Rehabilitation clinics need a lower-limb exoskeleton, with its own two-wheeled walker, for gait training after stroke or spinal injury. Today two or three therapists move a patient's legs by hand, and they tire before the patient has taken enough steps. The device must power hips and knees, while one helper walks behind and sets the pace.

Patients arrive by wheelchair and transfer from the side. One frame serves many patients a day, so it must be refitted without spare parts. A step starts when the wearer shifts weight or the helper commands it. If power fails, a standing wearer's knees must not give way. Use is indoors on level floors. Surfaces are wiped with a damp cloth, and padding comes off for washing.

The maker is a small precision machining and assembly shop. It has no laminating room, and little money for dedicated tooling.

| Item | Target or limit |
|---|---|
| Output | 100 a year |
| Wearer | up to 100 kg, 1.55 to 1.90 m |
| Hip to knee, knee to ankle | 380 to 465 mm each |
| Hip breadth | 340 to 440 mm |
| Mass with batteries and walker | 30 kg |
| Hip movement | 15° back to 120° forward |
| Knee movement | straight to 115° |
| Ankle movement | 8° each way |
| Hip and knee torque | 75 N m briefly, 25 N m sustained |
| Hip and knee speed | 180°/s |
| Sideways leg opening for transfer | 35° |
| Supply | 48 V nominal, always under 60 V d.c. |
| Running time | 1 hour |
| Walker grip height | 800 to 900 mm |
| Clear doorway | 850 mm |
| Standards | IEC 60601-1, IEC 80601-2-78 |
| Production cost | €25,000 a set |
| Dedicated tooling | €20,000 in all |

---

## What the wearer's weight asks

Three cases size the frame.

- **Toe-off:** 1,000 N stands on one forefoot, 165 mm ahead of the ankle and 82 mm inboard of the leg's frame. That is 1,000 × √(0.165² + 0.082²) = 184 N m in the lower shank.
- **Single stance:** the offset load bends the thigh sideways, by an estimated 100 N m.
- **Raised leg:** the wearer's straight leg, held level with thigh and shank set to 380 mm, asks 9.81 × (10 × 0.165 + 4.6 × 0.545 + 1.4 × 0.80) = 52 N m of the hip. The frame's own leg adds an estimated 31 N m.

So mass far down the leg is expensive: 1 kg at the ankle, 760 mm from the hip, costs 7.5 N m.

## Keeping the drives thin beside the body

| Choice | Option | Result |
|---|---|---|
| Hip and knee | Motor, brake and gear stacked on the joint | Windings 23 mm, brake 28 mm and a gear of about 30 mm exceed 80 mm |
| | Screw pushing a crank | Over the hip's 155° the lever falls to cos 77.5° = 0.22 of its best; keeping 36 mm at the ends takes a 166 mm crank |
| | **Screw pulling ropes round a pulley** | Lever nearly constant; 44 mm housing |
| Ankle | Driven | Two more drives at the worst place for mass |
| | **Sprung** | Passive, no wiring to a motor |
| Batteries | One pack behind the electronics | About 50 mm more depth behind the back |
| | **One pack each side** | 336 mm wide in all, inside the hip drives |
| Walker wheels | Outside the legs | About 810 mm wide |
| | **Inside the legs** | 740 mm wide |

## From motor to joint

A 50 mm frameless motor turns a 12 × 2.5 mm ball screw whose axis passes 60 mm from the joint. Flat ropes run from the nut's carriage over idlers to pulleys of 36 mm pitch radius.

- Ratio: 2π × 36 / 2.5 = 90.
- Sustained torque: 0.42 × 90 × 0.82 = 31 N m.
- Peak: 1.2 N m gives 89 N m, and the driver limits it to 83.
- Speed: 3,800 rpm / 90 = 250°/s.
- Screw pull: 83 / 0.036 = 2.3 kN, against its 4.5 kN rating; its life is still to be worked out.

Two ropes share that pull, 1.15 kN each against 7 kN breaking load. They are HMPE, 4 × 1.2 mm. Flat rope suits the small idlers: 28 / 1.2 = 23, where at least 20 is wanted.

Rope wears fastest where one length bends both ways. At the hip, the free span from deflector to pulley is √(59.5² − 50²) = 32 mm. A 45° stride moves the rope 28 mm, so walking doesn't carry any length across both wheels. Sitting down does.

Each output link turns on two 30 × 37 × 12 mm needle bearings, one in the housing and one in the lid. The lids are dowelled, because each carries one of the joint's bearings.

## Knees that hold without power

Each knee motor has a spring-applied 1.2 N m brake. Through the ratio it holds 1.2 × 90 = 108 N m, more than the drive's peak. With 1,000 N on one leg, the controller must keep the knee within 108 mm of the load's line. Hips stay free, which saves two brakes; walker and helper steady the trunk. If a trial shows that they can't, the hips need brakes too.

The stop button has two channels. One drops the supply relays, and the other cuts the supply to gate drivers and brakes, so that the knees lock. Logic and encoders stay on.

## One frame, many bodies

Thigh and shank telescope by 100 mm each, with a key to stop twist and a slit clamp to hold the length. The hip drives slide on a pelvic beam. For transfer, a plunger is pulled and the leg swings out on a pin below the hip.

The thigh tube is 7075: 100 N m over 850 mm³ is 118 MPa. The knee's 83 N m across it makes that 153; fatigue at keyway and scale marks must be worked out. The shank rod has only 19 mm of diameter. The toe load gives 312 MPa in its full section and about 355 MPa at its keyway, too much for aluminium under repeated steps. It is therefore 42CrMo4 tube at 34 HRC, taken as good for 580 MPa pulsating. But wearer and frame put 1.5 kN on one load button in walking. The keyway then sees 355 × 1.5 = 533 MPa before its notch factor, and the stirrup's holes 410 × 1.5 = 615, so the rod needs a larger diameter, with a shank tube to suit, and the stirrup thicker steel.

At the shin, peak knee torque presses with 83 / 0.116 = 716 N. The cuff sits 88 mm inboard of the shank, so its arm sees 63 N m and 190 MPa, and is steel tube.

## An ankle that yields and returns

Two die springs of 123 N/mm act 27 mm from the ankle pin: 2 × 123 × 27² gives 3.1 N m a degree. Fitted 7 mm short of free length, they work between 2.3 and 11.7 mm of their 19.2 mm travel. Neither goes slack at 10°.

Toe and heel load buttons in the sole tell the controller when weight has shifted.

## What 100 sets a year can pay for

The left and right housings and lids are eight shapes, 100 of each a year. Dies for them would exceed the tooling limit, so they are milled from plate. The hip housing's pocket has inner corners of 5 mm or more, which admit a 10 mm cutter. To hold cost, all four drives share carriages, idlers, pulleys and motor parts; screw and guide rod differ in length between hip and knee.

The tooling money goes to the battery shells, which need a tough, closed case. Without a laminating room, the leg supports are rolled sheet.

| Pieces | Material | Process |
|---|---|---|
| Drive housings, lids, links, knuckles, ankle boxes, foot plates | 7075-T6 | Milled, anodised |
| Idlers, pulleys | 7075-T6 | Turned, hard anodised |
| Joint shafts | Stainless 303 | Turned, ground |
| Motor cans and caps | 6061-T6 | Turned |
| Thigh and shank tubes | 7075-T6 | Sawn tube, ground, hard anodised |
| Shank rods | 42CrMo4 | Sawn tube, hardened, ground |
| Stirrups under the feet | 42CrMo4 | Laser cut, bent, hardened |
| Cuff arms | Steel C45 | Bent tube |
| Thigh supports, shin shells | 7075-T6 | Laser cut, rolled |
| Pelvic beam, back frame, heat sink | 6061-T6 | Milled |
| Motor covers, computer case, controller shells | ABS | Printed |
| Battery shells | ABS | Moulded, walls drafted 1° |
| Pads and straps | Spacer knit, webbing | Cut, sewn |
| Walker tubes | 6063-T6 | Sawn or bent, powder coated |

Motors, screws, bearings, brakes, encoders, ankle springs, cell packs, buckles, wheels and grips are bought.

## Power and cables

Two 25.2 V, 7.5 Ah packs in series hold 378 Wh and reach 58.8 V when full. A chopper takes up braking energy. Four drivers sit against the back frame, opposite a finned heat sink.

A braided loom passes each hip in a loop and follows the thigh to the knee; a thinner cable goes on to the foot. Encoder signals run in screened twisted pairs.

## Building and re-roping a drive

The ropes' eyes go on the output link's anchor pin before the link enters the housing. Carriage and idlers follow, then the screw from the motor end. A measured shim seats the thrust bearings. The motor goes on next, then the lid, and the ropes are tensioned through 10 mm holes, which are then plugged. The motor's covers follow.

All four ropes of a drive are to be replaced every 500,000 strides or 12 months. This means opening the drive.

## Check against the brief

| Target | Verdict |
|---|---|
| 100 a year | To be tested in the first batch |
| 100 kg wearer | **Missed** by calculation: rod and stirrup fall short at 1.5 kN; whole load path not proven |
| Leg lengths, 380 to 465 mm | Met: 374 to 474 and 375 to 475 mm |
| Refit, 1.55 to 1.90 m | Legs and hips slide and clamp without spare parts; fit of harness and foot binding to be tested |
| Hip breadth, 340 to 440 mm | Met: 318 to 458 mm between pads |
| 30 kg | **Missed:** about 34 kg, estimated. Before release, 4 kg, and whatever stronger rods and stirrups add, must come off legs, back unit and walker together, with the stresses of each thinned part worked out again, or the buyer must accept the excess. The model doesn't have this reduction yet |
| Hip −15 to 120°, knee 0 to 115°, ankle ±8° | Met: −20 to 135°, 0 to 130°, ±10° |
| Torque, 75 and 25 N m | Met by calculation: 83 and 31 N m; motor heat under the covers to be tested |
| Speed, 180°/s | Met by calculation at 48 V: 250°/s; to be tested with the packs low |
| Leg opening, 35° | Met: 40° |
| Supply | To be tested: 58.8 V at full charge, and the chopper must hold it under 60 V in braking |
| 1 hour | To be tested: allows 378 W on average |
| Grip height, 800 to 900 mm | Met: about 767 to 941 mm |
| Doorway, 850 mm | Met: 740 mm |
| Step start, work with one helper, power failure | To be tested |
| Wiping | To be tested: the motor covers are slotted |
| Washing | Met for the padding: limb pads on hook and loop, harness under screwed bars; the foot bindings are riveted and stay on |
| Standards | To be tested |
| Cost, tooling | Not costed; served by shared drive pieces, milled housings and a single moulded family; both must be priced before release |

These weak spots stay open:

- With thigh and shank at 380 mm, a straight leg held level takes 52 + 31 = 83 N m, all of the hip's peak torque. As the 31 is an estimate, the hip isn't shown to hold it even briefly. At the longest, the wearer's leg alone adds 7 N m, which passes the 83 N m limit, so the controller must bend the knee.
- Rope life is unproven. A drive must run four replacement intervals on a rig before release.
- Past about 119° of hip flexion the rope leaves the pulley's groove, and its lever falls to about 34 mm at the end. That leaves 83 × 34 / 36 = 78 N m, above the 75 asked.
- At full hip flexion the loom bends to about 18 mm radius, where 26 mm is usual; its loop must be lengthened.
- The rope nuts clear the ball nut by only 0.2 mm, so the carriage needs close inspection, and the ball nut a smaller collar if tolerances can close the gap.

design.py (build123d, millimetres) builds the pieces and their assembly, and ends with product, the parts list, where each made piece names the folder of its shop programs. Its other words: bodies: what moves as one, the first standing still; joins: how the copies of a body hold; joints: a tree, each at 0 in the pose drawn; stops: copies that meet at the end of a range; couples: gears, screws, belts and cables; springs: their two ends; cables: drawn only; order: each copy with the way it comes from, and how far; show: about six seconds of the product at work; beside: lies by the product; carries: the load of its use; yearly: how many are made in a year; spec: the ratings, loads, sizes and flows of such a product; drives: what moves each axis; tools: tool points with their payload; balances: it walks, flies, swims or balances; harnesses: wires and cables with their ends, holds and runs, cut to length. Part 1 of 5:

FILE: design.py
"""Gait-training exoskeleton with driven hips and knees, sprung ankles and its two-wheeled walker."""
import functools
import math
from bisect import bisect
from contextlib import contextmanager
from itertools import accumulate

from build123d import *


# Torso and limb frames: X forward, Y up, Z to the wearer's right.
# ---- Skeleton
HIP_PLANE, THIGH, SHANK, ANKLE_H, SWING_DROP = 202, 380, 380, 80, 85
HIP_RANGE, KNEE_RANGE, ANKLE_RANGE, SWING_RANGE = (-20, 135), (0, 130), (-10, 10), (-3, 40)
WIDTH_RANGE, THIGH_RANGE, SHANK_RANGE = (-1, 69), (-6, 94), (-5, 95)
HIP_TILT, KNEE_TILT, ADDUCTION = 14, 8, 2

LEAN, SWAY = -1.5, 4
POSE = {"left": (17.5, 19, 0), "right": (-5, 7.5, 10)}  # hip, knee, ankle
WALKER_AT, WALKER_YAW, WALKER_AWAY = (15, -594), 1, 900

# ---- Screw and rope drive. Drive frame: origin on the joint, X toward the screw, Y toward the motor.
SCREW_X, SCREW_D, LEAD, ROD_X, ROD_D = 60, 12, 2.5, 76, 5
# Four flat ropes a drive, each wound endless to length from fine braided HMPE cord, so that no bond or clamp bears load.
# The turns are bound flat between two soft eyes, and gathered at the pins. A rope asks for sheaves of 20 times its thickness or more
ROPE_W, ROPE_T, EYE_W, ROPE_BREAK, ROPE_STRIDES, ROPE_MONTHS = 4, 1.2, 2.5, 7000, 500000, 12
PULLEY_R, IDLER_R, ROPE_Z, GROOVE_W, FLANGE_T = 36, 14, 13.7, ROPE_W + 0.2, 0.8
SHEAVE_IN, SHEAVE_OUT = ROPE_Z - GROOVE_W / 2 - FLANGE_T, ROPE_Z + GROOVE_W / 2 + FLANGE_T
IDLER_FLANGE, IDLER_WAIST, PULLEY_SEAT = IDLER_R + 1.25, 6.5, 11.3
TENSION_Y, PLUG_D, TRACK_DEEP = 72, 10, 2
FORK, FORK_PIN_D, FORK_PIN_AT, STUD_D, EAR, TAKE_UP = (6.8, 6), 4, 17, 4, (5, 9), 1.5
PULLEY_PCD, PULLEY_SCREWS, PULLEY_DOWELS, PULLEY_FLANGE = 57, (90, 210, 330), (120, 240), PULLEY_R + 1.5
ANCHOR_R, ANCHOR_D, ANCHOR_DEEP, HORN_R, HORN_ANGLE = 30.5, 6, 6, 5, 20
# The idlers leave each nut room to run on while its joint lies on a stop. The knee's tail and motor ends stand so much further out than the hip's
IDLER_X, IDLER_LOW, IDLER_HIGH, KNEE_SHIFT, KNEE_RISE, ROD_FOOT = SCREW_X - IDLER_R, -27, 137.5, 86, 72, -20
HALF, ROOM, LINK_HALF, LINK_W, SLOT_HALF, STOP_GAP = 22, 17, 7, 14, 7.5, 2.5
EDGE_X, WALL_X, ROOM_TOP, THRUST_Y, TOP = 85, 81.5, 153.5, 156, 172
JOINT_BEARING, RACE_D, BEARING_Z, BOSS_D = (25, 37, 12), 30, 8, 43  # HK3012 on an LR25 ring: 18 kN static, against 5.4 kN in single stance at peak torque
TAIL_JOURNAL = 5.992  # 6 g6: it slides in the floating bearing, so that the screw is wound in without a press and is free to grow
TAIL_Y, TAIL_BACK, TAIL_SCREWS, CARRIAGE_HALF, CARRIAGE_BACK, NUT_LOCK = -35.5, -42.2, ((74.5, -18), (73, -29)), 15, -14, -11
MOTOR_SCREWS = [(x, y) for x in (-10, 10) for y in (-10, 10)]  # the heads pass through the stator's bore
CAN_D, CAN_H, CAP_TOP, CAP_SCREW_Z, STACK_Z, BRAKE_PCD = 53, 41, 44, 37, 12, 42
STATOR_LEAD, ENCODER_LEAD, BRAKE_LEAD, LEAD_END = 29, 36.5, 52, 34
JOINT_CAP_D, JOINT_CAP_H, JOINT_CAP_PCD, JOINT_CAP_SCREWS, ANGLE_SOCKET = 68, 9, 52, (60, 180, 300), 38.5
HIP_PLATE_T, HIP_PAD_T = 3.04, 4
HIP_LID_DOWELS, LID_DOWEL_DEEP, THRUST_SHIM = ((7.5, 50.5), (89, 34)), 17, 0.2
COVER_R, COVER_WALL, SKIRT_SCREW, SKIRT_SEAT, SKIRT_END, SKIRT_LAND = 29.5, 2.2, -10, 25.6, -48, 1.8

# ---- Thigh and shank
THIGH_D, THIGH_TUBE, SLEEVE_TOP, SLEEVE_KEY, KNUCKLE_END = 22, 204, 210, 196, -65
SLEEVE_SCREWS, SLEEVE_DOWELS = [(17.5, y) for y in (86, 132, 176)], [(17, y) for y in (104, 160)]
SLEEVE_LAND, LAND_HALF = (35.5, 41.5), 4.5
KNUCKLE_SOCKET, THIGH_PIN, KNUCKLE_BOLTS = 28, 6, [(x, y) for x in (-15.5, 15.5) for y in (-41, -58)]
LATCH_R, STOP_R, CLAMP_H, SLIT = 21, 20, 14, 3.3
TONGUE_HALF, SHOE, SHOE_TRAVEL, LATCH_PIN, LATCH_STROKE = 17, (15, 14, 13), 2, 10, 10
TICK_BALL, TICK_DEEP = 3.175, 0.2
THIGH_CLAMP_SCREWS, KNUCKLE_CLIP = [(24, -8), (24, 8)], (25, -26, 0)
SUPPORT_Y, SUPPORT_Z, SUPPORT_SLANT, SUPPORT_SCREWS, SUPPORT_T = -51, 27, 14, (-13, 13), 6.35
BAR_HOLES, BAR_T, THIGH_BAR_X, TAPE_T = (-13, 13), 1.9, -35, 1
SHANK_TUBE_D, SHANK_D, SHANK_TUBE, SHANK_ROD = 25, 19, (-58, -225), (-75, -332)
KNEE_SHOULDER, KNEE_BLEND = -52, 5
ROD_BORE, ROD_SOCKET, ROD_PIN, ARM_WALL = 11.1, 48, 7, 3
CUFF_Y, CUFF_H, CUFF_IN, CUFF_FRONT, ARM_D, SHELL_T = -116, 136, 88, 76, 15.875, 2.66
CUFF_CLAMP_H, CUFF_CLAMP_SCREWS, ARM_PIN_X = 28, (-7, 7), 23

# ---- Ankle and foot
BOX_HALF, BOX_ROOM, ROCKER_HALF, COLUMN_HALF = 20, 14, 13, 15
BOX_WALL = BOX_HALF - BOX_ROOM
SPRING_X, SPRING_SPLAY, SPRING_D, SPRING_BORE, SPRING_L, SPRING_FOOT, SPRING_ROOF = 27, 15, 24.4, 12.7, 57, -8, 66
BOX_SCREWS = ((-56, -51), (44, -51), (-52, -8), (47, -22))
STIRRUP_SCREWS, STIRRUP_T, STIRRUP_W, STIRRUP_R = ((-26, -18), (26, -18), (-20, -38), (20, -38)), 6.35, 72, 13
FOOT_IN, SOLE_T, MIDSOLE_T, PLATE_T, BINDING_T, HEEL_T, TREAD_T = 82, 3, 8, 9.5, 2.28, 3.42, 1
FOOT_SCREWS = [(x, y) for x in (-26, 0, 26) for y in (-20, 20)]
HEEL_SCREWS, SENSOR_D, SENSOR_PORTS = ((-48, -24), (-48, 24)), 32, (22, -34)
SENSORS = {"toe": (165, 154, 126), "heel": (-56, 80, 52)}  # place, and the way and length of its lead in the sole
WING_AT, WING_LEAN, WING_HALF = (52, 20), 22, 47

# ---- Back unit
SLIDE_X, SLIDE_T, SLIDE_Y, SLIDE_H, BEAM_FRONT, BEAM_HALF, BEAM_H = -120, 16, 48, 70, -102, 160, 90
HIP_BOLTS, HIP_DOWELS = [(y, z) for y in (30, 66) for z in (-12.5, 6)], [(SLIDE_Y, z) for z in (-12.5, 6)]
WIDTH_SCREWS, WIDTH_SCREW_Z, GRIP_Z, SLIDE_CLIP_Z = (32, 64), 138, 174, 185
FRAME_BACK, FRAME_DEEP, FRAME_Y, FRAME_HALF, FRAME_FLOOR, FRAME_WALL = -146, 54, (93, 505), 86, 5, 4
FRAME_BOLTS, FRAME_BOLT_X, PLATE_FRONT = (-54, -18, 18, 54), -111, 2.28
POSTS = [(x, y) for x in (-77, 77) for y in (309, 495)]
FLOOR_POCKETS = ((80, 166, 196), (80, 257, 276), (58, 298, 365), (80, 381, 430), (69, 475, 499))  # half width, from, to
FRONT_SCREWS = [*POSTS, (-77, 102), (77, 102)]
LOOM_D, PORT_D, LOOM_PORTS = 10, 12, {"leg": 128, "hip": 176, "battery": 198}
BOARD_T, BOSS_H = 1.6, 3
DRIVER_SIZE, DRIVERS = (74, 88), {"knee": (40, 162), "hip": (40, 253)}
POWER_SIZE, POWER_Y, MAIN_SIZE, MAIN_Y, WINDOW_Y = (136, 116), 382, (90, 76), 404, 462
FOOT_BOARD, FOOT_BOARD_AT, FOOT_BOARD_HOLES = (78, 24), (-6, -41), ((-35, 0), (35, 0))
SINK_SIZE, SINK_Y, SINK_T = (160, 180), 202, 12
SINK_SLOT, SINK_SLOTS, FIN_PITCH, FIN_H = (5, 142), 19, 7.5, 10
SINK_SCREWS = [(x, SINK_Y + y) for x in (-62, -22, 22, 62) for y in (-82, 80)]
CASE_SIZE, CASE_Y, CASE_H, CASE_SEAT = (128, 140), 414, 22, 15.6
CASE_SCREWS = [(x, CASE_Y + y) for x in (-53, 53) for y in (-38, 50)]
POST_H, HANDLE_T, SWITCH_Z = 45, 16, 30
BATTERY_Y, BATTERY_W, RAIL_Y, RAIL_SCREWS = (218, 505), 82, (320, 480), (335, 400, 465)
SHELF_Y, SHELF_T, SHELF_SCREWS, PLUG_SCREWS = 207.5, 10, (-6.5, 6.5), (-12.5, 12.5)
PAD_Y, PAD_HALF, PAD_T, WRAP_Y, WRAP_H, WRAP_FRONT, WRAP_HALF = (84, 500), 152, 5, 160, 150, 140, 152
CHEST_X, CHEST_Y, STRAP_Z, STRAP_SPLAY, CUSHION_PLIES = 118, 436, 112, 9, 2
BUCKLE_X, BUCKLE_BAR, ADJUSTER_AT, HEM, PIPING_AT, PIPING_END = 50, -11.5, 230, 12, 16, 480
STRAP_BAR_Y, WEBBING_BAR_Y, FLAP_BAR_Z, FLAP_BARS, STANDOFF_D, EYELET_D = 464, 282, 74, (-34, 34), 7.1, 7.4

# ---- Controller: X to the right of its screen, Y up, Z out of its face
SCREEN, KEYPAD, KEY_PITCH, CONTROLLER_T, CONTROLLER_SPLIT = (110, 66), (90, 28), 13.5, 28, 14
SMALL_KEYS, SWITCH_H, KEY_FLOAT = ((76, 13), (105, 43)), 1.9, 0.3
KEY_STROKE = KEY_FLOAT + 0.25
KEY_BOARD, KEY_BOARD_AT, KEY_BOARD_Z = (166, 42), (27, 27), 7
KEY_BOARD_HOLES = ((-50, 27), (20, 27), (72, 42), (105, 13))
CONTROLLER_SCREWS, DOCK_TILT, DOCK_MAGNETS = ((-68, -42), (-68, 44), (74, -38), (116, 35)), 30, (-30, 30)
CONTROLLER_END, LEAD_PORT = 122, (22, CONTROLLER_SPLIT)

# ---- Walker: each side frame lies in its own plane, X rearward, Y up
WALKER_D, WALKER_WALL, WALKER_HALF, WALKER_CAMBER, LEG_D, WHEEL_D = 25.4, 1.5, 352, 4, 22.225, 125
FRONT_RAKE, REAR_RAKE, REAR_FOOT, GRIP_TOP, FRAME_END = 5, 2, 526, 928, 265
WALKER_SLEEVE, SLEEVE_D, RAILS, BRACE_D, BRACE_Y = (645, 805), 28.575, ((780, 70), (682, 100)), 19.05, 302
LEG_HOLES, LEG_TOP = range(380, 581, 25), 430
OUTER_WALL = 1.4  # tubes that slide or turn in each other have 0.375 mm of play
LEVER_PIVOT, LEVER_SWING, LEVER_SPRING, FOLD, LEG_TRAVEL = (22.5, 20), 16, (15.5, 29, 31), 90, 175
COLLAR_R, COLLAR_H, COLLAR_RIBS, TOOTH_X, TOOTH_W, LOCK_T, WHEEL_OFF = 17, 46, (30, 35, 40), 19, 10, 6.35, 6.5

AL60, AL70, AL50, STAINLESS, ALLOY = "aluminium 6061-T6", "aluminium 7075-T6", "aluminium 5052-H32", "stainless steel 303", "alloy steel 42CrMo4"
BLACK, PLASTIC, CLOTH, RUBBER = "black anodised", "#26272a plastic", "black fabric", "black rubber"
TIGHT, EASY = 0.02, 0.03  # reamers under and over size
PITCH = {2.5: 0.45, 3: 0.5, 4: 0.7, 5: 0.8, 6: 1, 8: 1.25}
XP, XN, YP, YN, ZP, ZN = (1, 0, 0), (-1, 0, 0), (0, 1, 0), (0, -1, 0), (0, 0, 1), (0, 0, -1)
CUT = Mode.SUBTRACT


# ======== Sketch and feature helpers
def sin(angle):
    return math.sin(math.radians(angle))


def cos(angle):
    return math.cos(math.radians(angle))


def polar(r, angle):
    return r * cos(angle), r * sin(angle)


def swung(angle, x, y, *rest):
    return (x * cos(angle) - y * sin(angle), x * sin(angle) + y * cos(angle), *rest)


def about(x, y, r):
    """An outline passes round this circle, anticlockwise if r is positive."""
    return x, y, 0, r


def trace(items, closed=True):
    """Lines and arcs (x, y, heading, length, turn) through corners (x, y, radius) and round circles."""
    items = [(*item, 0, 0)[:4] for item in items]
    lines = []
    for a, b in zip(items, items[1:] + items[:closed]):
        gap = math.dist(a[:2], b[:2])
        heading = math.degrees(math.atan2(b[1] - a[1], b[0] - a[0]) + math.asin((a[3] - b[3]) / gap))
        lines.append((a[0] + a[3] * sin(heading), a[1] - a[3] * cos(heading), heading, math.sqrt(gap**2 - (a[3] - b[3]) ** 2)))
    turns = []
    for k, item in enumerate(items):
        turn = (lines[k][2] - lines[k - 1][2]) % 360 if closed or 0 < k < len(lines) else 0
        turns.append(turn - 360 * (item[3] < 0 or (item[3] == 0 and turn > 180)))
    backs = [item[2] * abs(math.tan(math.radians(turn / 2))) for item, turn in zip(items, turns)]
    path = []
    for k, (x, y, heading, length) in enumerate(lines):
        n = (k + 1) % len(items)
        end = length - backs[n]
        assert end - backs[k] > -1e-6, f"radii too large at {items[k]}"
        path.append((x + backs[k] * cos(heading), y + backs[k] * sin(heading), heading, end - backs[k], 0))
        path.append((x + end * cos(heading), y + end * sin(heading), heading, abs((items[n][2] + items[n][3]) * math.radians(turns[n])), turns[n]))
    return [leg for leg in path if leg[3] > 1e-6]


def along(leg, part, left=0):
    """The point so far along a line or arc, and so far to its left."""
    x, y, heading, length, turn = leg
    chord = 2 * length / math.radians(turn) * sin(turn * part / 2) if turn else length * part
    mean, last = heading + turn * part / 2, heading + turn * part
    return x + chord * cos(mean) - left * sin(last), y + chord * sin(mean) + left * cos(last)


def length_of(path):
    return sum(leg[3] for leg in path)


def stretch(path, start, end):
    """The part of a closed or open path between two lengths along it."""
    out, run = [], -length_of(path)
    for leg in path * 3:
        a, b = max((start - run) / leg[3], 0), min((end - run) / leg[3], 1)
        if b - a > 1e-6:
            out.append((*along(leg, a), leg[2] + leg[4] * a, leg[3] * (b - a), leg[4] * (b - a)))
        run += leg[3]
    return out


def edges_of(path, left=0):
    points = [[Vector(along(leg, f, left)) for f in (0, 0.5, 1)] for leg in path]
    return [Edge.make_three_point_arc(*p) if leg[4] else Edge.make_line(p[0], p[2]) for leg, p in zip(path, points)]


def outline(*items):
    face = Face(Wire(edges_of(trace(items))))
    return face if face.normal_at().Z > 0 else -face


def oblong(x0, y0, x1, y1, r=0):
    return outline((x0, y0, r), (x1, y0, r), (x1, y1, r), (x0, y1, r))


def centred(w, h, r=0, x=0, y=0):
    return oblong(x - w / 2, y - h / 2, x + w / 2, y + h / 2, r)


def disc(d, x=0, y=0):
    return Face(Wire.make_circle(d / 2, Plane((x, y, 0))))


def hexagon(flats, x=0, y=0, r=0, turn=0):
    return outline(*[(x + u, y + v, r) for u, v in (polar(flats / 2 / cos(30), turn + 60 * k) for k in range(6))])


def corners(size, x=0, y=0, inset=4.5):
    return [(x + i * (size[0] / 2 - inset), y + j * (size[1] / 2 - inset)) for i in (-1, 1) for j in (-1, 1)]


def pad(shapes, start, end, plane=Plane.XY, mode=Mode.ADD):
    """Sketches the shapes on the plane and extrudes them from start to end."""
    with BuildSketch(plane.offset(start)) as sketch:
        add(shapes)
    extrude(sketch.sketch, amount=end - start, dir=plane.z_dir, mode=mode)


def pocket(shapes, start, end, plane=Plane.XY):
    pad(shapes, start, end, plane, CUT)


def rim(builder, z):
    """The outer edges of the flat faces at height z."""
    return [e for f in builder.faces().filter_by(Plane.XY) if abs(f.center().Z - z) < 1e-4 for e in f.outer_wire().edges()]


PIECES, SHAPES, FEATURES = {}, {}, [{}]


def turned(*profile):
    """Revolves corners (r, z, radius) about Z."""
    FEATURES[-1]["profile"] = trace(profile)
    with BuildSketch(Plane.XZ) as sketch:
        add(outline(*profile))
    revolve(sketch.sketch, Axis.Z)


def ring(bore, d, start, end, edge=0.3):
    a, b = bore / 2, d / 2
    turned((a, start), (b - edge, start), (b, start + edge), (b, end - edge), (b - edge, end), (a, end))


def band(path, left, thickness, width):
    """Sheet that follows a path in XY, from `left` of it further to the left, centred on Z."""
    FEATURES[-1]["band"] = path, left, thickness
    ends = [Edge.make_line(Vector(along(leg, f, left)), Vector(along(leg, f, left + thickness))) for leg, f in ((path[0], 0), (path[-1], 1))]
    pad(Face(Wire(edges_of(path, left) + edges_of(path, left + thickness) + ends)), -width / 2, width / 2)


def round_ends(builder, r):
    """Rounds the four corners of a band."""
    path, left, thickness = FEATURES[-1]["band"]
    ends = [along(leg, f, left + thickness / 2) for leg, f in ((path[0], 0), (path[-1], 1))]
    fillet([e for e in builder.edges() if any(math.dist(tuple(e.center())[:2], end) < 0.01 for end in ends)], r)


def bent_tube(path, d, wall=0):
    FEATURES[-1]["tube"] = path, d, wall
    with BuildSketch(Plane((*path[0][:2], 0), x_dir=ZP, z_dir=(*polar(1, path[0][2]), 0))) as sketch:
        Circle(d / 2)
        if wall:
            Circle(d / 2 - wall, mode=CUT)
    sweep(sketch.sketch, Wire(edges_of(path)))


def holes(points, way, d, depth, how="drill", through=False, sink=0, counter=None, pitch=None):
    """Holes from the points along `way`: drill, flat, ream, bore or tap, with a countersink or a counterbore (d, depth)."""
    pitch = pitch or (PITCH[d] if how == "tap" else 0)
    pilot = {"tap": round(d - pitch + 0.001, 1), "ream": round(d - (0.2 if d <= 13 else 0.5), 1), "bore": math.ceil(2 * d - 1.6) / 2}.get(how, d)
    under = 0 if through else {"tap": 3 * pitch, "ream": 0.6}.get(how, 0)
    sink = sink or (d + 0.8 if how in ("ream", "bore") and not counter else 0)
    if counter:
        profile = [(counter[0] / 2, 0), (counter[0] / 2, counter[1]), (d / 2, counter[1])]
    else:
        profile = [(sink / 2, 0), (d / 2, (sink - d) / 2)] if sink else [(d / 2, 0)]
    profile += [(d / 2, depth)] + [(pilot / 2, depth), (pilot / 2, depth + under)] * bool(under)
    point = pilot / 2 * math.tan(math.radians(20)) * (how in ("drill", "tap") and not through)
    tool = Solid.revolve(Face(Wire.make_polygon([(r, 0, z) for r, z in [(0, 0), *profile, (0, depth + under + point)]])), 360, Axis.Z)
    add([tool.moved(Location(Plane(p, z_dir=way)) * Rot(0, 0, 20)) for p in points], mode=CUT)
    for p in points:
        hole = dict(at=tuple(Vector(p)), way=tuple(Vector(way)), d=d, depth=depth, how=how, through=through, sink=sink, counter=counter, pitch=pitch, pilot=pilot, under=under)
        FEATURES[-1].setdefault("holes", []).append(hole)


def level(points, z):
    return [(x, y, z) for x, y in points]


def listed(name, entry):
    """Enters a piece in the parts list; its shape carries the features that the machines need."""
    def enter(function):
        @functools.cache
        @functools.wraps(function)
        def make():
            FEATURES.append({})
            part = function()
            part.features, part.title = FEATURES.pop(), name
            return part
        PIECES[name], SHAPES[name] = entry, make
        return make
    return enter


def made(name, material, finish=BLACK, **more):
    return listed(name, {"folder": name.lower().replace(" ", "_"), "material": material, "finish": finish, **more})


def bought(name, what, material=None, finish=None, grams=None, **more):
    entry = {"bought": what, "material": material, "finish": finish, "grams": grams, **more}
    return listed(name, {key: value for key, value in entry.items() if value is not None})


def thread(male, d, pitch, start, end):
    return {"male": male, "d": d, "pitch": pitch, "from": start, "to": end}


def other_hand(part):
    """The piece mirrored about XY."""
    flip = lambda v: (v[0], v[1], -v[2])
    FEATURES[-1]["holes"] = [{**h, "at": flip(h["at"]), "way": flip(h["way"])} for h in getattr(part, "features", {}).get("holes", [])]
    with BuildPart() as other:
        mirror(part, Plane.XY)
    return other.part


def oval(z, x0, x1, half, n=2.6):
    """A full oval at height z, from x0 to x1 and 2 x half wide."""
    power = lambda v: math.copysign(abs(v) ** (2 / n), v)
    fine = [Vector((x0 + x1) / 2 + (x1 - x0) / 2 * power(cos(a)), half * power(round(sin(a), 9)), z) for a in range(361)]
    run = [0, *accumulate((b - a).length for a, b in zip(fine, fine[1:]))]
    spots = [(bisect(run, s := run[-1] * k / 24) - 1, s) for k in range(24)]
    points = [fine[i] + (fine[i + 1] - fine[i]) * ((s - run[i]) / (run[i + 1] - run[i])) for i, s in spots]
    return Wire([Edge.make_spline(points[18:] + points[:18], periodic=True, parameters=list(range(25)))])


# ======== Joint drive: one set of inner pieces serves both hips and both knees
def on_thigh(*corner):
    """A thigh point in the knee drive's frame."""
    return swung(KNEE_TILT, *corner)


def on_slide(y, *rest):
    """A point on the width slide's face in the hip drive's frame."""
    return swung(HIP_TILT, -SLIDE_X, y, *rest)


KNEE_TOP, TRACK_TOP, TOP_SCREWS = TOP + KNEE_RISE, IDLER_HIGH - 7, [(x, TOP - 9) for x in (78, 36)]
HIP_LUG = [(EDGE_X, 18, 10), on_slide(17, 3), on_slide(79, 3), (EDGE_X, 108, 6.5)]  # for the width slide; the lid is dowelled and screwed to it
HIP = dict(
    name="hip", shift=0, rise=0, down=HIP_TILT - 90, range=HIP_RANGE, anchor=-60, deflector=(36.5, 47), leads=0, cap_lead=25, cover=58,
    face=[about(0, 0, 42), (EDGE_X, -48, 17), *HIP_LUG, (EDGE_X, TOP, 2.5), (28, TOP, 2.5), (4, 58, 20)],
    room=[about(0, 0, 39), (44, -43, 30), (WALL_X, -43, 13), (WALL_X, ROOM_TOP, 5.5), (29.5, ROOM_TOP, 5.5), (29.5, 94, 4), (16, 94, 5.5), (9, 63, 5), (14, 56, 5), (14, 39.5, 5)],
    track=[(24, -20), (67, -20), (67, -10), (80, 0), (80, TRACK_TOP), (31, TRACK_TOP), (31, 90), (20, 82), (20, 55), (45, 55), (45, 39), (24, 39)],
    lid_screws=[*TOP_SCREWS, (22, 100), (0, 45), (89, 72)], clips=[(72, 76), (17, 73), (49, 112)])
KNEE = dict(
    name="knee", shift=KNEE_SHIFT, rise=KNEE_RISE, down=KNEE_TILT - 90, range=KNEE_RANGE, anchor=40, deflector=(25, 109), leads=180, cap_lead=55, cover=83,
    face=[about(0, 0, 45), (61, 40, 8), (EDGE_X, 40, 17), (EDGE_X, KNEE_TOP, 2.5), (28, KNEE_TOP, 2.5), on_thigh(54, SLEEVE_TOP, 8), on_thigh(10, SLEEVE_TOP, 3), on_thigh(10, 70, 10)],
    room=[about(0, 0, 40), (57.5, 43.4, 2), (WALL_X, 43.4, 13.5), (WALL_X, ROOM_TOP + KNEE_RISE, 5.5), (29.5, ROOM_TOP + KNEE_RISE, 5.5), on_thigh(57, 194, 5),
          on_thigh(32.3, 194, 2), on_thigh(32.3, 220), on_thigh(-40, 220), on_thigh(-40, 30)],
    track=[(-6, 26), (36, 26), (36, 66), (67, 66), (67, 76), (80, 86), (80, TRACK_TOP + KNEE_RISE), (31, TRACK_TOP + KNEE_RISE), (31, 190), (8, 184), (8, 117), (33, 117), (33, 101), (16, 101), (16, 72), (-6, 50)],
    lid_screws=[*[(x, y + KNEE_RISE) for x, y in TOP_SCREWS], on_thigh(46, 202)], clips=[(24, 82), on_thigh(36, 190), (41, 36), (48, 140)])


def idlers(drive):
    """The deflector stands further from high idler and pulley than the rope travels in a stride, so that walking bends no length of it both ways."""
    return [(IDLER_X, IDLER_LOW + drive["shift"]), (IDLER_X, IDLER_HIGH + drive["rise"]), drive["deflector"]]


def tail_screws(drive):
    return [(x, y + drive["shift"]) for x, y in TAIL_SCREWS]


def side_screws(drive):
    """Screws that enter the tail block and the thigh sleeve from both faces."""
    return tail_screws(drive) + [on_thigh(*p) for p in SLEEVE_SCREWS if drive is KNEE]


def cap_screws(drive):
    return [polar(JOINT_CAP_PCD / 2, drive["cap_lead"] + a) for a in JOINT_CAP_SCREWS]


def link_sweep(drive, half):
    """What an output link of this half width passes through over its range."""
    first, last = (drive["down"] - a for a in drive["range"])
    return outline(swung(first, 0, half), swung(first, 90, half), polar(150, first - 40), polar(150, last + 40), swung(last, 60, -half), swung(last, 0, -half))


def pin_seats(drive, z, way, d):
    """The idlers' pins slip into floor and lid, which hold them captive."""
    holes(level(idlers(drive), z), way, 6 + EASY, 3.1, "ream")
    if drive is KNEE:
        holes(level([on_thigh(*p) for p in SLEEVE_DOWELS], z), way, d, 3.1, "ream")


def terminal_track(drive):
    """Room in floor and lid for the nuts on the ropes' ends; it spreads between the pins' seats, to save weight."""
    return outline(*[(x, y, 6.5) for x, y in drive["track"]])


def bearing_seat(side):
    """37 R6 for a drawn cup in light alloy; it is pressed out again through the hole behind it."""
    holes([(0, 0, side * BEARING_Z)], (0, 0, side), JOINT_BEARING[1] - 0.03, JOINT_BEARING[2], "bore")
    holes([(0, 0, side * BEARING_Z)], (0, 0, side), 33, HALF - BEARING_Z, "bore", through=True)


def drive_housing(drive):
    top = TOP + drive["rise"]
    with BuildPart() as housing:
        pad(outline(*drive["face"]), -HALF, ROOM)
        fillet(rim(housing, -HALF), 2)
        pocket(outline(*drive["room"]), -ROOM, ROOM)
        pocket(link_sweep(drive, LINK_W + STOP_GAP), -SLOT_HALF, ROOM)
        pocket(terminal_track(drive), -ROOM - TRACK_DEEP, -ROOM)
        pad(disc(BOSS_D), -ROOM, -BEARING_Z)
        if drive is HIP:
            inward = (*polar(-1, HIP_TILT), 0)
            holes([on_slide(y, z) for y, z in HIP_BOLTS], inward, 8, 14, "tap")
            holes([on_slide(y, z) for y, z in HIP_DOWELS], inward, 6 - TIGHT, 10, "ream")
            holes(level(HIP_LID_DOWELS, ROOM), ZN, 6 - TIGHT, LID_DOWEL_DEEP, "ream")
        bearing_seat(-1)
        pin_seats(drive, -ROOM, ZN, 6)
        holes(level(drive["lid_screws"], ROOM), ZN, 4, 8.5, "tap")
        holes(level(side_screws(drive), -HALF), ZP, 4.5, 5, through=True, sink=9)
        holes([(SCREW_X, TENSION_Y + drive["shift"], -HALF)], ZP, PLUG_D, 5, through=True)  # to the ropes' nuts
        holes(level(cap_screws(drive), -HALF), ZP, 3, 5, "tap", through=True)
        holes(level(drive["clips"], -HALF), ZP, 3, 5, "tap", through=True)
        holes([(SCREW_X, top + SKIRT_SCREW, -HALF)], ZP, 3, 6, "tap")
        holes([(SCREW_X, top, 0)], YN, 19.5, TOP - ROOM_TOP, through=True)
        holes([(SCREW_X, top, 0)], YN, 22, TOP - THRUST_Y, "bore")  # 708 pair
        holes([(ROD_X, top, 0)], YN, ROD_D, TOP - ROOM_TOP + 1, "ream", through=True)
        holes([(SCREW_X + x, top, z) for x, z in MOTOR_SCREWS], YN, 3, 8.5, "tap")
    return housing.part


def drive_lid(drive):
    lip = (outline(*drive["face"]) - outline(*drive["room"])) & link_sweep(drive, LINK_W + STOP_GAP - 0.2)
    with BuildPart() as lid:
        pad(outline(*drive["face"]), ROOM, HALF)
        fillet(rim(lid, HALF), 2)
        pad(lip, SLOT_HALF, ROOM)
        pocket(terminal_track(drive), ROOM, ROOM + TRACK_DEEP)
        pad(disc(BOSS_D), BEARING_Z, ROOM)
        bearing_seat(1)
        pin_seats(drive, ROOM, ZP, 6 + EASY)
        if drive is HIP:
            holes(level(HIP_LID_DOWELS, ROOM), ZP, 6 + EASY, 3.1, "ream")
        holes([(SCREW_X, TENSION_Y + drive["shift"], HALF)], ZN, PLUG_D, 5, through=True)  # to the ropes' nuts
        holes(level(drive["lid_screws"] + side_screws(drive), HALF), ZN, 4.5, 5, through=True, sink=9)
        holes([(SCREW_X, TOP + drive["rise"] + SKIRT_SCREW, HALF)], ZN, 3, 5, "tap", through=True)
    return lid.part


@made("Left hip housing", AL70)
def make_left_hip_housing():
    return drive_housing(HIP)


@made("Right hip housing", AL70)
def make_right_hip_housing():
    return other_hand(make_left_hip_housing())


@made("Left hip lid", AL70)
def make_left_hip_lid():
    return drive_lid(HIP)


@made("Right hip lid", AL70)
def make_right_hip_lid():
    return other_hand(make_left_hip_lid())


@made("Left knee housing", AL70)
def make_left_knee_housing():
    return drive_housing(KNEE)


@made("Right knee housing", AL70)
def make_right_knee_housing():
    return other_hand(make_left_knee_housing())


@made("Left knee lid", AL70)
def make_left_knee_lid():
    return drive_lid(KNEE)


@made("Right knee lid", AL70)
def make_right_knee_lid():
    return other_hand(make_left_knee_lid())


@made("Tail block", AL70, "aluminium")
def make_tail_block():  # carries the screw's floating bearing and the guide rod
    with BuildPart() as block:
        pad(outline((51.5, TAIL_BACK), (69, TAIL_BACK), (81, -30), (81, -13), (67.5, -13), (67.5, TAIL_Y, 2.5), (51.5, TAIL_Y)), -ROOM, ROOM)
        for side in (-1, 1):  # the ropes pass on both sides
            pocket(oblong(45, -50, 67.5, -5), side * 9, side * ROOM)
            holes(level(TAIL_SCREWS, side * ROOM), (0, 0, -side), 4, 8.5, "tap")
        holes([(SCREW_X, TAIL_BACK, 0)], YP, 10.5, TAIL_Y - TAIL_BACK + 0.3, through=True)
        holes([(SCREW_X, TAIL_BACK, 0)], YP, 12.99, 5, "bore")  # 686, N7: pressed to the shoulder on the bench; the housing's wall stands behind it
        holes([(ROD_X, -13, 0)], YN, ROD_D, 7, "ream")
    return block.part


@made("Carriage", AL70, "aluminium")
def make_carriage():  # Z along the screw
    ear, half = ROOM - 0.5, CARRIAGE_HALF
    side = [(CARRIAGE_BACK, -5, 2), (-10, -10, 1), (-6.5, -10, 2.5), (-6.5, -ear), (6.5, -ear), (6.5, -10.5, 2.5), (21, -6, 3)]
    with BuildPart() as carriage:
        pad(outline(*side, *[(x, -y, *r) for x, y, *r in side[::-1]]), -half, half)
        for way in (-1, 1):  # slots for the terminals' studs, guides that keep their forks from turning, and a window for their nuts
            pocket(centred(STUD_D + 0.1, 2 * half + 2), way * (ROPE_Z - STUD_D / 2 - 0.05), way * ear, Plane.XZ)
            pocket([centred(FORK[0] + 0.1, 10, 1.7, 0, end * (EAR[1] + 5)) for end in (-1, 1)], way * (ROPE_Z - FORK[1] / 2 - 0.05), way * ear, Plane.XZ)
            pocket(centred(10, 2 * EAR[0], 1.7), way * 8, way * ear, Plane.XZ)
        holes([(0, 0, half)], ZN, 16, 2 * half, "tap", through=True, counter=(19.5, half + 8), pitch=1)
        holes([(CARRIAGE_BACK, 0, NUT_LOCK)], XP, 4, 6.4, "tap", through=True)
        holes([(ROD_X - SCREW_X, 0, half)], ZN, 7, 2 * half, "ream", through=True)
    return carriage.part


def groove(r, z, flange):
    """Corners of a flat rope's groove of pitch radius r."""
    a, root = GROOVE_W / 2, r - ROPE_T / 2
    return [(flange, z - a), (root, z - a), (root, z + a), (flange, z + a)]


@made("Idler", AL70, "grey anodised")
def make_idler():  # twin sheave, waisted to pass the screw, with 8 H7 seats for ISO 3547 bushes
    end, flange, waist = ROOM - 0.1, IDLER_FLANGE, IDLER_WAIST
    half = [(waist, SHEAVE_IN), (flange, SHEAVE_IN), *groove(IDLER_R, ROPE_Z, flange), (flange, SHEAVE_OUT), (waist, SHEAVE_OUT), (waist, end), (4.4, end), (4, end - 0.4), (4, 8.5), (3.3, 8.5)]
    with BuildPart() as idler:
        turned(*[(r, -z, *rest) for r, z, *rest in half[::-1]], *half)
    return idler.part


HORN_TOP = PULLEY_R - ROPE_T / 2 - 0.1


def horn(end, more=0):
    """The round over which a rope leaves the pulley's groove for the anchor pin."""
    return (*polar(HORN_TOP - HORN_R, end * HORN_ANGLE), HORN_R + more)


@made("Pulley", AL70, "grey anodised")
def make_pulley():  # a ring round the bearing's boss
    face, bore = SHEAVE_OUT, BOSS_D / 2 + 0.5
    with BuildPart() as pulley:
        turned((bore, LINK_HALF), (PULLEY_FLANGE, LINK_HALF), *groove(PULLEY_R, ROPE_Z, PULLEY_FLANGE), (PULLEY_FLANGE, face), (bore, face))
        side = [(42, 12), swung(HORN_ANGLE, 42, 4), swung(HORN_ANGLE, HORN_TOP, 4, 2.5), about(*horn(1)[:2], -HORN_R)]
        pocket(outline(*side, about(ANCHOR_R, 0, 5.3), *[(x, -y, *r) for x, y, *r in side[::-1]]), face - ANCHOR_DEEP, face)  # for two eyes
        holes([(ANCHOR_R, 0, face - ANCHOR_DEEP)], ZN, ANCHOR_D + EASY, face - ANCHOR_DEEP - LINK_HALF, "ream", through=True)
        holes([(*polar(PULLEY_PCD / 2, a), face) for a in PULLEY_SCREWS], ZN, 5.5, face - LINK_HALF, through=True, counter=(9, face - PULLEY_SEAT))
        holes([(*polar(PULLEY_PCD / 2, a), face) for a in PULLEY_DOWELS], ZN, 5 + EASY, face - LINK_HALF, "ream", through=True)
        holes([(*polar(PULLEY_PCD / 2, a + turn), face) for a in PULLEY_SCREWS for turn in (-60, -30)], ZN, 8, face - LINK_HALF, through=True)  # to save weight
    return pulley.part


@made("Joint shaft", STAINLESS, "stainless steel")
def make_joint_shaft():  # 25 k5 for the inner rings
    end, r = BEARING_Z + JOINT_BEARING[2], JOINT_BEARING[0] / 2 + 0.003
    with BuildPart() as shaft:
        turned((0, 3 - end), (3.05, 3 - end), (3.05, -end), (r - 0.6, -end), (r, 0.6 - end), (r, end - 0.6), (r - 0.6, end), (9, end), (9, 6 - end), (0, 6 - end))
    return shaft.part


@made("Joint cap", AL60)
def make_joint_cap():
    r = JOINT_CAP_D / 2
    with BuildPart() as cap:
        turned((0, 5.5), (13, 5.5), (13, -1.5), (16.1, -1.5), (16.48, -1.1), (16.48, 0), (r, 0), (r, JOINT_CAP_H, 4), (0, JOINT_CAP_H))
        pocket(oblong(5, -2.5, r + 5, 2.5), -2, 5.5)  # way for the encoder's lead
        with BuildSketch():  # hollow between the screws
            for a in JOINT_CAP_SCREWS:
                SlotArc(Edge.make_three_point_arc(*[Vector(polar(24.5, a + turn)) for turn in (28, 60, 92)]), 12)
        extrude(amount=6.5, mode=CUT)
        holes([(*polar(JOINT_CAP_PCD / 2, a), JOINT_CAP_H) for a in JOINT_CAP_SCREWS], ZN, 3.4, JOINT_CAP_H, through=True, counter=(6, 3.6))
    return cap.part


@made("Bearing cover", AL60)
def make_bearing_cover():  # on the lid; its screw closes the grease hole
    with BuildPart() as cover:
        turned((0, -6), (6, -6), (6, -1.5), (16.1, -1.5), (16.47, -1.1), (16.47, 0), (18, 0), (18, 2.5, 1), (0, 2.5))
        holes([(0, 0, 2.5)], ZN, 4, 8.5, "tap", through=True)
        holes([(0, 0, 2.5)], ZN, 4.5, 2.5, sink=9)
    return cover.part


CAP_SCREWS = (45, 135, 225, 315)


@made("Motor can", AL60)
def make_motor_can():  # the leads leave toward +X
    r, spigot = CAN_D / 2, THRUST_SHIM - 2
    with BuildPart() as can:
        turned((9, spigot), (10.6, spigot), (10.98, spigot + 0.4), (10.98, 0), (r, 0), (r, CAN_H), (25.4, CAN_H), (25.03, CAN_H - 0.4), (25.03, STACK_Z), (23.8, STACK_Z), (23.8, 3, 0.5), (9, 3))
        pocket(oblong(20, -4, 30, 4), 27, CAN_H)
        holes(level(MOTOR_SCREWS, 3), ZN, 3.4, 3, through=True)
        for a in CAP_SCREWS:
            holes([(*polar(r, a), CAP_SCREW_Z)], (*polar(-1, a), 0), 3.4, 2, through=True)
    return can.part


@made("Motor cap", AL60)
def make_motor_cap():  # lifts off over the encoder's wheel
    with BuildPart() as cap:
        turned((16.5, 33), (24.6, 33), (25, 33.4), (25, CAN_H), (CAN_D / 2, CAN_H), (CAN_D / 2, CAP_TOP - 1), (CAN_D / 2 - 1, CAP_TOP), (7.5, CAP_TOP), (7.5, 40), (16.5, 40))
        pocket(oblong(10, -2.5, 30, 2.5), 33, 39)
        holes([(0, y, CAP_TOP) for y in (-12, 12)], ZN, 3.4, 4, through=True, sink=6.8)
        holes([(*polar(BRAKE_PCD / 2, a), CAP_TOP) for a in (65, 180, 295)], ZN, 3, 11, "tap", through=True)
        for a in CAP_SCREWS:
            holes([(*polar(25, a), CAP_SCREW_Z)], (*polar(-1, a), 0), 3, 8.8, "tap", through=True)
    return cap.part


@made("Rotor hub", STAINLESS, "stainless steel")
def make_rotor_hub():
    with BuildPart() as hub:
        turned((4.4, -2), (6.1, -2), (6.1, 8.5, 0.5), (14, 8.5), (14, 10), (12.98, 10), (12.98, 25.5), (12.5, 26), (4.01, 26), (4.01, -1.6))
        pocket(oblong(0, -1, 5, 1), -2, 26)  # DIN 6885 keyway
    return hub.part


@functools.cache
def cover_shell(joint):
    """Half of the slotted cover: origin on the motor's seat, Y along the motor, the seam on XY."""
    drive = HIP if joint == "hip" else KNEE
    top, r, upright = drive["cover"], COVER_R, Plane((0, 0, 0), x_dir=XP, z_dir=YN)
    dome = 13 if drive is HIP else 17
    crown = lambda w: [(top - dome + (dome - w) * sin(a), (r - w) * (0.5 + 0.5 * cos(a))) for a in (0, 18, 36, 54, 70, 84)]
    barrel = lambda w, start: [(start + (top - dome - start) * k / 5, r - w) for k in range(5)] + crown(w)
    rows = [(-62, 52, 76, 20), (-46, 44, 82, 24), (-30, 38, 86, 26.5), (-14, 33, 88.5, 28.5)]
    outer = [oval(-y, a - SCREW_X, b - SCREW_X, h) for y, a, b, h in rows] + [oval(-y, -h, h, h) for y, h in barrel(0, 2)]
    inner = [oval(-y, -h, h, h) for y, h in barrel(COVER_WALL, -1)]
    edge, tie = EDGE_X - SCREW_X, cover_tie(drive)
    with BuildPart() as cover:
        add(Solid.make_loft([upright * w for w in outer]))
        with BuildPart() as saddle:  # lies over the housing's edge
            pad(outline((13, SKIRT_END), (edge + 5.5, SKIRT_END, 2), (edge + 5.5, 2, 6), (edge - 1, 14), (13, 4)), -1, HALF + 2.4)
            chamfer(saddle.edges().group_by(Axis.Z)[-1], 1.2)
        pad(oblong(-10, SKIRT_END, 14, SKIRT_END + 10), HALF - 1, HALF + SKIRT_LAND)  # the skirt's tip keeps a full wall where it meets the saddle
        add(Solid.make_loft([upright * w for w in inner]) - Solid.make_cylinder(4.5, 50, Plane((*tie, -1))), mode=CUT)
        pocket(oblong(-50, -80, edge + 0.3, 0.3), -1, HALF)
        pocket(outline((-50, -3), (-21, -3), (-17, -21, 40), (-3.5, SKIRT_END, 8), (12, SKIRT_END), (12, -80), (-50, -80)), HALF - 1, 40)  # no feather edge on the skirt
        pocket(centred(200, 400), -40, 0)
        slots = range(8, top - dome - 8, 7)
        pocket([centred(27, 2.6, 1.2, -2, y) for y in slots], 18, 40)
        pocket([centred(30, 2.6, 1.2, 35, y) for y in slots[2:]], 6, 17)
        pocket([centred(20 - 3 * k, 2.6, 1.2, 1, -19 - 6 * k) for k in range(4)], 18, 40)
        if drive is KNEE:
            pocket([centred(11, 2.2, 1, -15, top - dome - y) for y in (-2, 3)], 14, 40)
        pocket(disc(4), 4 - top, -top - 1, Plane.XZ)
        way = cos(drive["leads"])
        pocket(oblong(way * 24, STATOR_LEAD - 4, way * 40, (BRAKE_LEAD if drive is KNEE else ENCODER_LEAD) + 4), -1, 7.5)  # for the sockets
    return cover.part


def motor_cover(drive, pilot):
    tie = cover_tie(drive)
    with BuildPart() as cover:
        add(cover_shell(drive["name"]))
        holes([(0, SKIRT_SCREW, 32)], ZN, 3.4, 10, through=True, counter=(6.4, 32 - SKIRT_SEAT))
        if pilot:
            holes([(*tie, 0)], ZP, 2.3, 12, "flat")
        else:
            holes([(*tie, 32)], ZN, 3.2, 32, through=True, counter=(5.8, 28))
    return cover.part


def cover_tie(drive):
    return -10, drive["cover"] - (9.5 if drive is HIP else 6)


@made("Hip cover A", "ABS", PLASTIC)
def make_hip_cover_a():
    return motor_cover(HIP, False)


@made("Hip cover B", "ABS", PLASTIC)
def make_hip_cover_b():
    return other_hand(motor_cover(HIP, True))


@made("Knee cover A", "ABS", PLASTIC)
def make_knee_cover_a():
    return motor_cover(KNEE, False)


@made("Knee cover B", "ABS", PLASTIC)
def make_knee_cover_b():
    return other_hand(motor_cover(KNEE, True))


@made("Stop pad", "rubber", RUBBER)
def make_stop_pad():
    with BuildPart() as stop:
        pad(centred(14, 12, 2), 0, 2)
    return stop.part


BALL_SCREW = "ball screw and nut 12 x 2.5, 4.5 kN, cut to length and ends machined to order"
MOTOR = "frameless torque motor 50 x 14, bore 26, 48 V 4.4 A, 0.42 N m, 1.2 N m peak, MR30 socket"
BRAKE = "spring-applied brake 1.2 N m, 24 V 7 W, D bore 6, 48 x 28, flange, JST GH socket"
ENCODER = "absolute kit encoder 32 x 7, push-on hub with D bore 6, 14 bit SSI on RS-422 pairs, 5 V supply, JST GH socket"
SHOULDER = THRUST_Y - TOP


def d_bore(start, end, play):
    """Fits the screw's end, whose flat carries the torque."""
    pocket(disc(6 + play) - oblong(2.5 + play / 2, -4, 4, 4), start, end)


def socket(wide, high, z, mouth, deep):
    """The housing for a plug of this size, open toward +X."""
    pad(centred(wide + 1.4, high + 1.2, 0.5, 0, z), mouth - deep - 1, mouth, Plane.YZ)
    pocket(centred(wide + 0.2, high + 0.2, 0, 0, z), mouth - deep, mouth, Plane.YZ)

def below_motor(drive, y):
    """How far a place at the drive's tail lies from the motor's seat."""
    return TOP + drive["rise"] - y - drive["shift"]


def ball_screw(drive):  # origin on the motor's seat
    r, journal, tail = SCREW_D / 2, TAIL_JOURNAL / 2, -below_motor(drive, TAIL_Y)
    with BuildPart() as screw:
        turned((0, tail - 6.5), (2.6, tail - 6.5), (journal, tail - 6.1), (journal, tail - 0.5), (4, tail - 0.5), (4, tail + 0.5), (r, tail + 2.5), (r, SHOULDER), (4, SHOULDER), (4, 31), (3, 32), (3, 52), (0, 52))
        pocket(oblong(2.5, -4, 4, 4), 32, 52)
        pocket(oblong(2.8, -1, 5, 1), 11, 21)
    return screw.part


LOCK_THREAD = [thread(True, 8, 1, (0, 0, 24), (0, 0, 31.5))]


@bought("Ball screw", BALL_SCREW, "bearing steel", "bright steel", 176, threads=LOCK_THREAD)
def make_ball_screw():  # the hip's
    return ball_screw(HIP)


@bought("Knee ball screw", BALL_SCREW, "bearing steel", "bright steel", 164, threads=LOCK_THREAD)
def make_knee_ball_screw():
    return ball_screw(KNEE)


@bought("Ball nut", BALL_SCREW, "bearing steel", "grey steel", 40, threads=[thread(True, 16, 1, (0, 0, -15), (0, 0, -8))])
def make_ball_nut():  # 15 N m with threadlocker preloads its nose with 5.9 kN, against 2.3 kN and 0.9 N m
    with BuildPart() as nut:
        turned((6.03, -15), (7.5, -15), (8, -14.5), (8, -8), (9.5, -8), (9.5, 14.5), (9, 15), (6.03, 15))
        pocket([centred(20, 3), centred(3, 20)], 13, 15)  # for a slotted-nut socket
    return nut.part


@bought("Rotor key", "parallel key DIN 6885 2x2x10", "steel", "steel", 0.3)
def make_rotor_key():
    with BuildPart() as key:
        pad(oblong(2.8, -1, 4.8, 1), 11, 21)
    return key.part


@bought("Stator", MOTOR, "laminated silicon steel and copper", "copper", 114)
def make_stator():
    z = STACK_Z
    with BuildPart() as stator:
        turned((18.5, z - 4, 1), (22.7, z - 4, 1), (22.7, z), (24.6, z), (25, z + 0.4), (25, z + 14), (22.7, z + 14), (22.7, z + 19, 1), (18.5, z + 19, 1), (18.5, z + 14), (17.5, z + 14), (17.5, z), (18.5, z))
        pad(centred(7, 2.4, 1, 0, STATOR_LEAD), 21, LEAD_END, Plane.YZ)
        socket(11.7, 5.5, STATOR_LEAD, LEAD_END, 6)
    return stator.part


@bought("Rotor", MOTOR, "steel ring with neodymium magnets", "nickel", 49)
def make_rotor():
    with BuildPart() as rotor:
        turned((13.4, STACK_Z - 2), (16.9, STACK_Z - 2), (16.9, STACK_Z + 16), (13, STACK_Z + 16), (13, STACK_Z - 1.6))
    return rotor.part


@bought("Motor encoder", ENCODER, "PBT", "black plastic", 9, threads=[thread(False, 3, 0.5, (0, y, 40), (0, y, 34)) for y in (-12, 12)])
def make_motor_encoder():
    with BuildPart() as encoder:
        ring(14.2, 32, 33, 40, 0.5)
        pad(disc(3.6, 0, ENCODER_LEAD), 15, LEAD_END, Plane.YZ)
        socket(10, 4.2, ENCODER_LEAD, LEAD_END, 3)
        pocket([disc(3, 0, y) for y in (-12, 12)], 34, 40)
    return encoder.part


@bought("Encoder wheel", ENCODER, "ferrite on brass", "brass", 3)
def make_encoder_wheel():
    with BuildPart() as wheel:
        pad(disc(14), 32, 39.5)
        d_bore(32, 40, 0.04)
    return wheel.part


@bought("Brake", BRAKE, "mild steel S235", "zinc steel", 230)
def make_brake():
    z = CAP_TOP
    with BuildPart() as brake:
        turned((6, z), (24, z), (24, z + 26), (22, z + 28), (6, z + 28), (6, z + 6.1), (17.5, z + 6.1), (17.5, z + 1.9), (6, z + 1.9))
        pad(centred(3, 1.6, 0.7, 0, BRAKE_LEAD), 22, LEAD_END, Plane.YZ)
        socket(3.8, 4.2, BRAKE_LEAD, LEAD_END, 3)
        holes([(*polar(BRAKE_PCD / 2, a), z + 28) for a in (65, 180, 295)], ZN, 3.2, 28, through=True, counter=(7, 3.5))
    return brake.part


@bought("Brake disc", BRAKE, "steel hub, aluminium disc with linings", "black linings", 14)
def make_brake_disc():
    with BuildPart() as rotor:
        pad(disc(33), CAP_TOP + 2, CAP_TOP + 6)
        pad(disc(10.5), CAP_TOP + 0.5, CAP_TOP + 8)
        d_bore(CAP_TOP, CAP_TOP + 8, 0.04)  # it floats, and comes off with the brake
    return rotor.part


@bought("Joint encoder", "absolute magnetic encoder module 25 x 6, 5 V supply, 14 bit PWM on an RS-422 pair, JST GH socket", "epoxy", "green plastic", 6)
def make_joint_encoder():
    with BuildPart() as encoder:
        ring(0, 25.8, -1, 5.5, 0.6)
        pad(disc(3.4, 0, 3.2), 12, ANGLE_SOCKET, Plane.YZ)
        socket(7.5, 4.2, 3.2, ANGLE_SOCKET, 3)
    return encoder.part


@bought("Rope terminal", "fork terminal with 4 mm screw pin, M4x0.5 stud and self-locking capstan nut, 17-4 PH, 8 kN", "stainless steel", "stainless steel")
def make_rope_terminal():  # the rope's eye lies round the pin
    (wide, thick), r, heel = FORK, STUD_D / 2, EAR[1] + TAKE_UP
    with BuildPart() as terminal:
        turned((0, TAKE_UP), (3.7, TAKE_UP), (4, TAKE_UP + 0.3), (4, EAR[0] - 0.3), (3.3, EAR[0]), (r, EAR[0]), (r, heel), (0, heel))
        pad(outline((-wide / 2, heel, 1.7), (wide / 2, heel, 1.7), about(0, FORK_PIN_AT, wide / 2)), -thick / 2, thick / 2, Plane.XZ)
        pocket(centred(2 * wide, FORK_PIN_D + 4, 0, 0, FORK_PIN_AT), -EYE_W / 2 - 0.05, EYE_W / 2 + 0.05, Plane.XZ)
        pad(disc(FORK_PIN_D, 0, FORK_PIN_AT), -thick / 2, thick / 2, Plane.XZ)
        for a in range(0, 360, 45):  # for the tommy bar
            holes([(*polar(4, a), (TAKE_UP + EAR[0]) / 2)], (*polar(-1, a), 0), 1.5, 1.6, "flat")
    return terminal.part


def guide_rod(drive):
    with BuildPart() as rod:
        ring(0, ROD_D - 0.01, 0, below_motor(drive, ROD_FOOT), 0.5)
    return rod.part


@bought("Guide rod", f"hardened and ground shaft 5 h6 x {below_motor(HIP, ROD_FOOT)}", "bearing steel", "bright steel", 29)
def make_guide_rod():  # the hip's
    return guide_rod(HIP)


@bought("Knee guide rod", f"hardened and ground shaft 5 h6 x {below_motor(KNEE, ROD_FOOT)}", "bearing steel", "bright steel", 27)
def make_knee_guide_rod():
    return guide_rod(KNEE)


# ======== Thigh and shank
def link_blade(end):
    """A neck on a disc that fills the housing's slot, so that no finger reaches the pulleys."""
    side = [(LINK_W, end), (LINK_W, -30, 5), (20, -30), (20, -28)]
    pad([disc(2 * PULLEY_FLANGE) & oblong(-40, -30, 40, 40), outline(*side, *[(-x, *rest) for x, *rest in side[::-1]])], -LINK_HALF, LINK_HALF)


def pulley_holes(anchor):
    holes([(0, 0, LINK_HALF)], ZN, JOINT_BEARING[0] - 0.02, 2 * LINK_HALF, "bore", through=True)
    holes([(*polar(PULLEY_PCD / 2, anchor + side * a), -LINK_HALF) for a in PULLEY_SCREWS for side in (-1, 1)], ZP, 5, 2 * LINK_HALF, "tap", through=True)
    holes([(*polar(PULLEY_PCD / 2, anchor + a), LINK_HALF) for a in PULLEY_DOWELS], ZN, 5 - TIGHT, 2 * LINK_HALF, "ream", through=True)
    holes([(*polar(ANCHOR_R, anchor), LINK_HALF)], ZN, ANCHOR_D - TIGHT, 2 * LINK_HALF, "ream", through=True)


SWING_HALF = (SWING_RANGE[1] - SWING_RANGE[0]) / 2
ACROSS = Plane((0, 0, 0), x_dir=ZN, z_dir=XP)  # seen from the front: x to the wearer's left, y up


SHOE_X = SHOE[2] / 2 - LINK_W


def hip_link():
    """Output link of the hip; its tongue carries the swing-out pin, and the shoe that the latch enters."""
    w, y = LINK_W, -SWING_DROP
    side = [(9, y - 30.5), (TONGUE_HALF, y - 27), (TONGUE_HALF, y - 14), (LINK_HALF, y + 17, 8), (LINK_HALF, y + 20)]
    with BuildPart() as link:
        link_blade(y)
        pad(outline(*side, *[(-x, *rest) for x, *rest in side[::-1]]), -w, w, ACROSS)
        with BuildSketch(ACROSS.offset(w)):  # ends the swing of the unlatched leg
            with Locations((0, y)):
                SlotArc(Edge.make_three_point_arc(*[Vector(polar(STOP_R, -90 - a)) for a in (SWING_HALF, 0, -SWING_HALF)]), 6.04)
        extrude(amount=-5.5, mode=CUT)
        pocket(centred(SHOE[0] + 2 * SHOE_TRAVEL, SHOE[1] + 0.15, 2.5, 0, y - LATCH_R), -w, SHOE[2] - w, ACROSS)
        for way in (-1, 1):
            holes([(SHOE_X, y - LATCH_R, way * TONGUE_HALF)], (0, 0, -way), 8, 8, "tap", through=True)
        pulley_holes(-90 - HIP["anchor"])
        holes([(w, y, 0)], XN, 12, 2 * w, "ream", through=True)
    return link.part


@made("Left hip link", AL70)
def make_left_hip_link():
    return other_hand(make_right_hip_link())


@made("Right hip link", AL70)
def make_right_hip_link():
    return hip_link()


@made("Latch shoe", ALLOY, "blackened steel")
def make_latch_shoe():  # two set screws place it, and so lock the leg at -2 to 4 degrees of abduction
    with BuildPart() as shoe:
        pad(centred(*SHOE[:2], 2.5), 0, SHOE[2])
        holes([(0, 0, SHOE[2])], ZN, LATCH_PIN + EASY, SHOE[2], "ream", through=True)
    return shoe.part
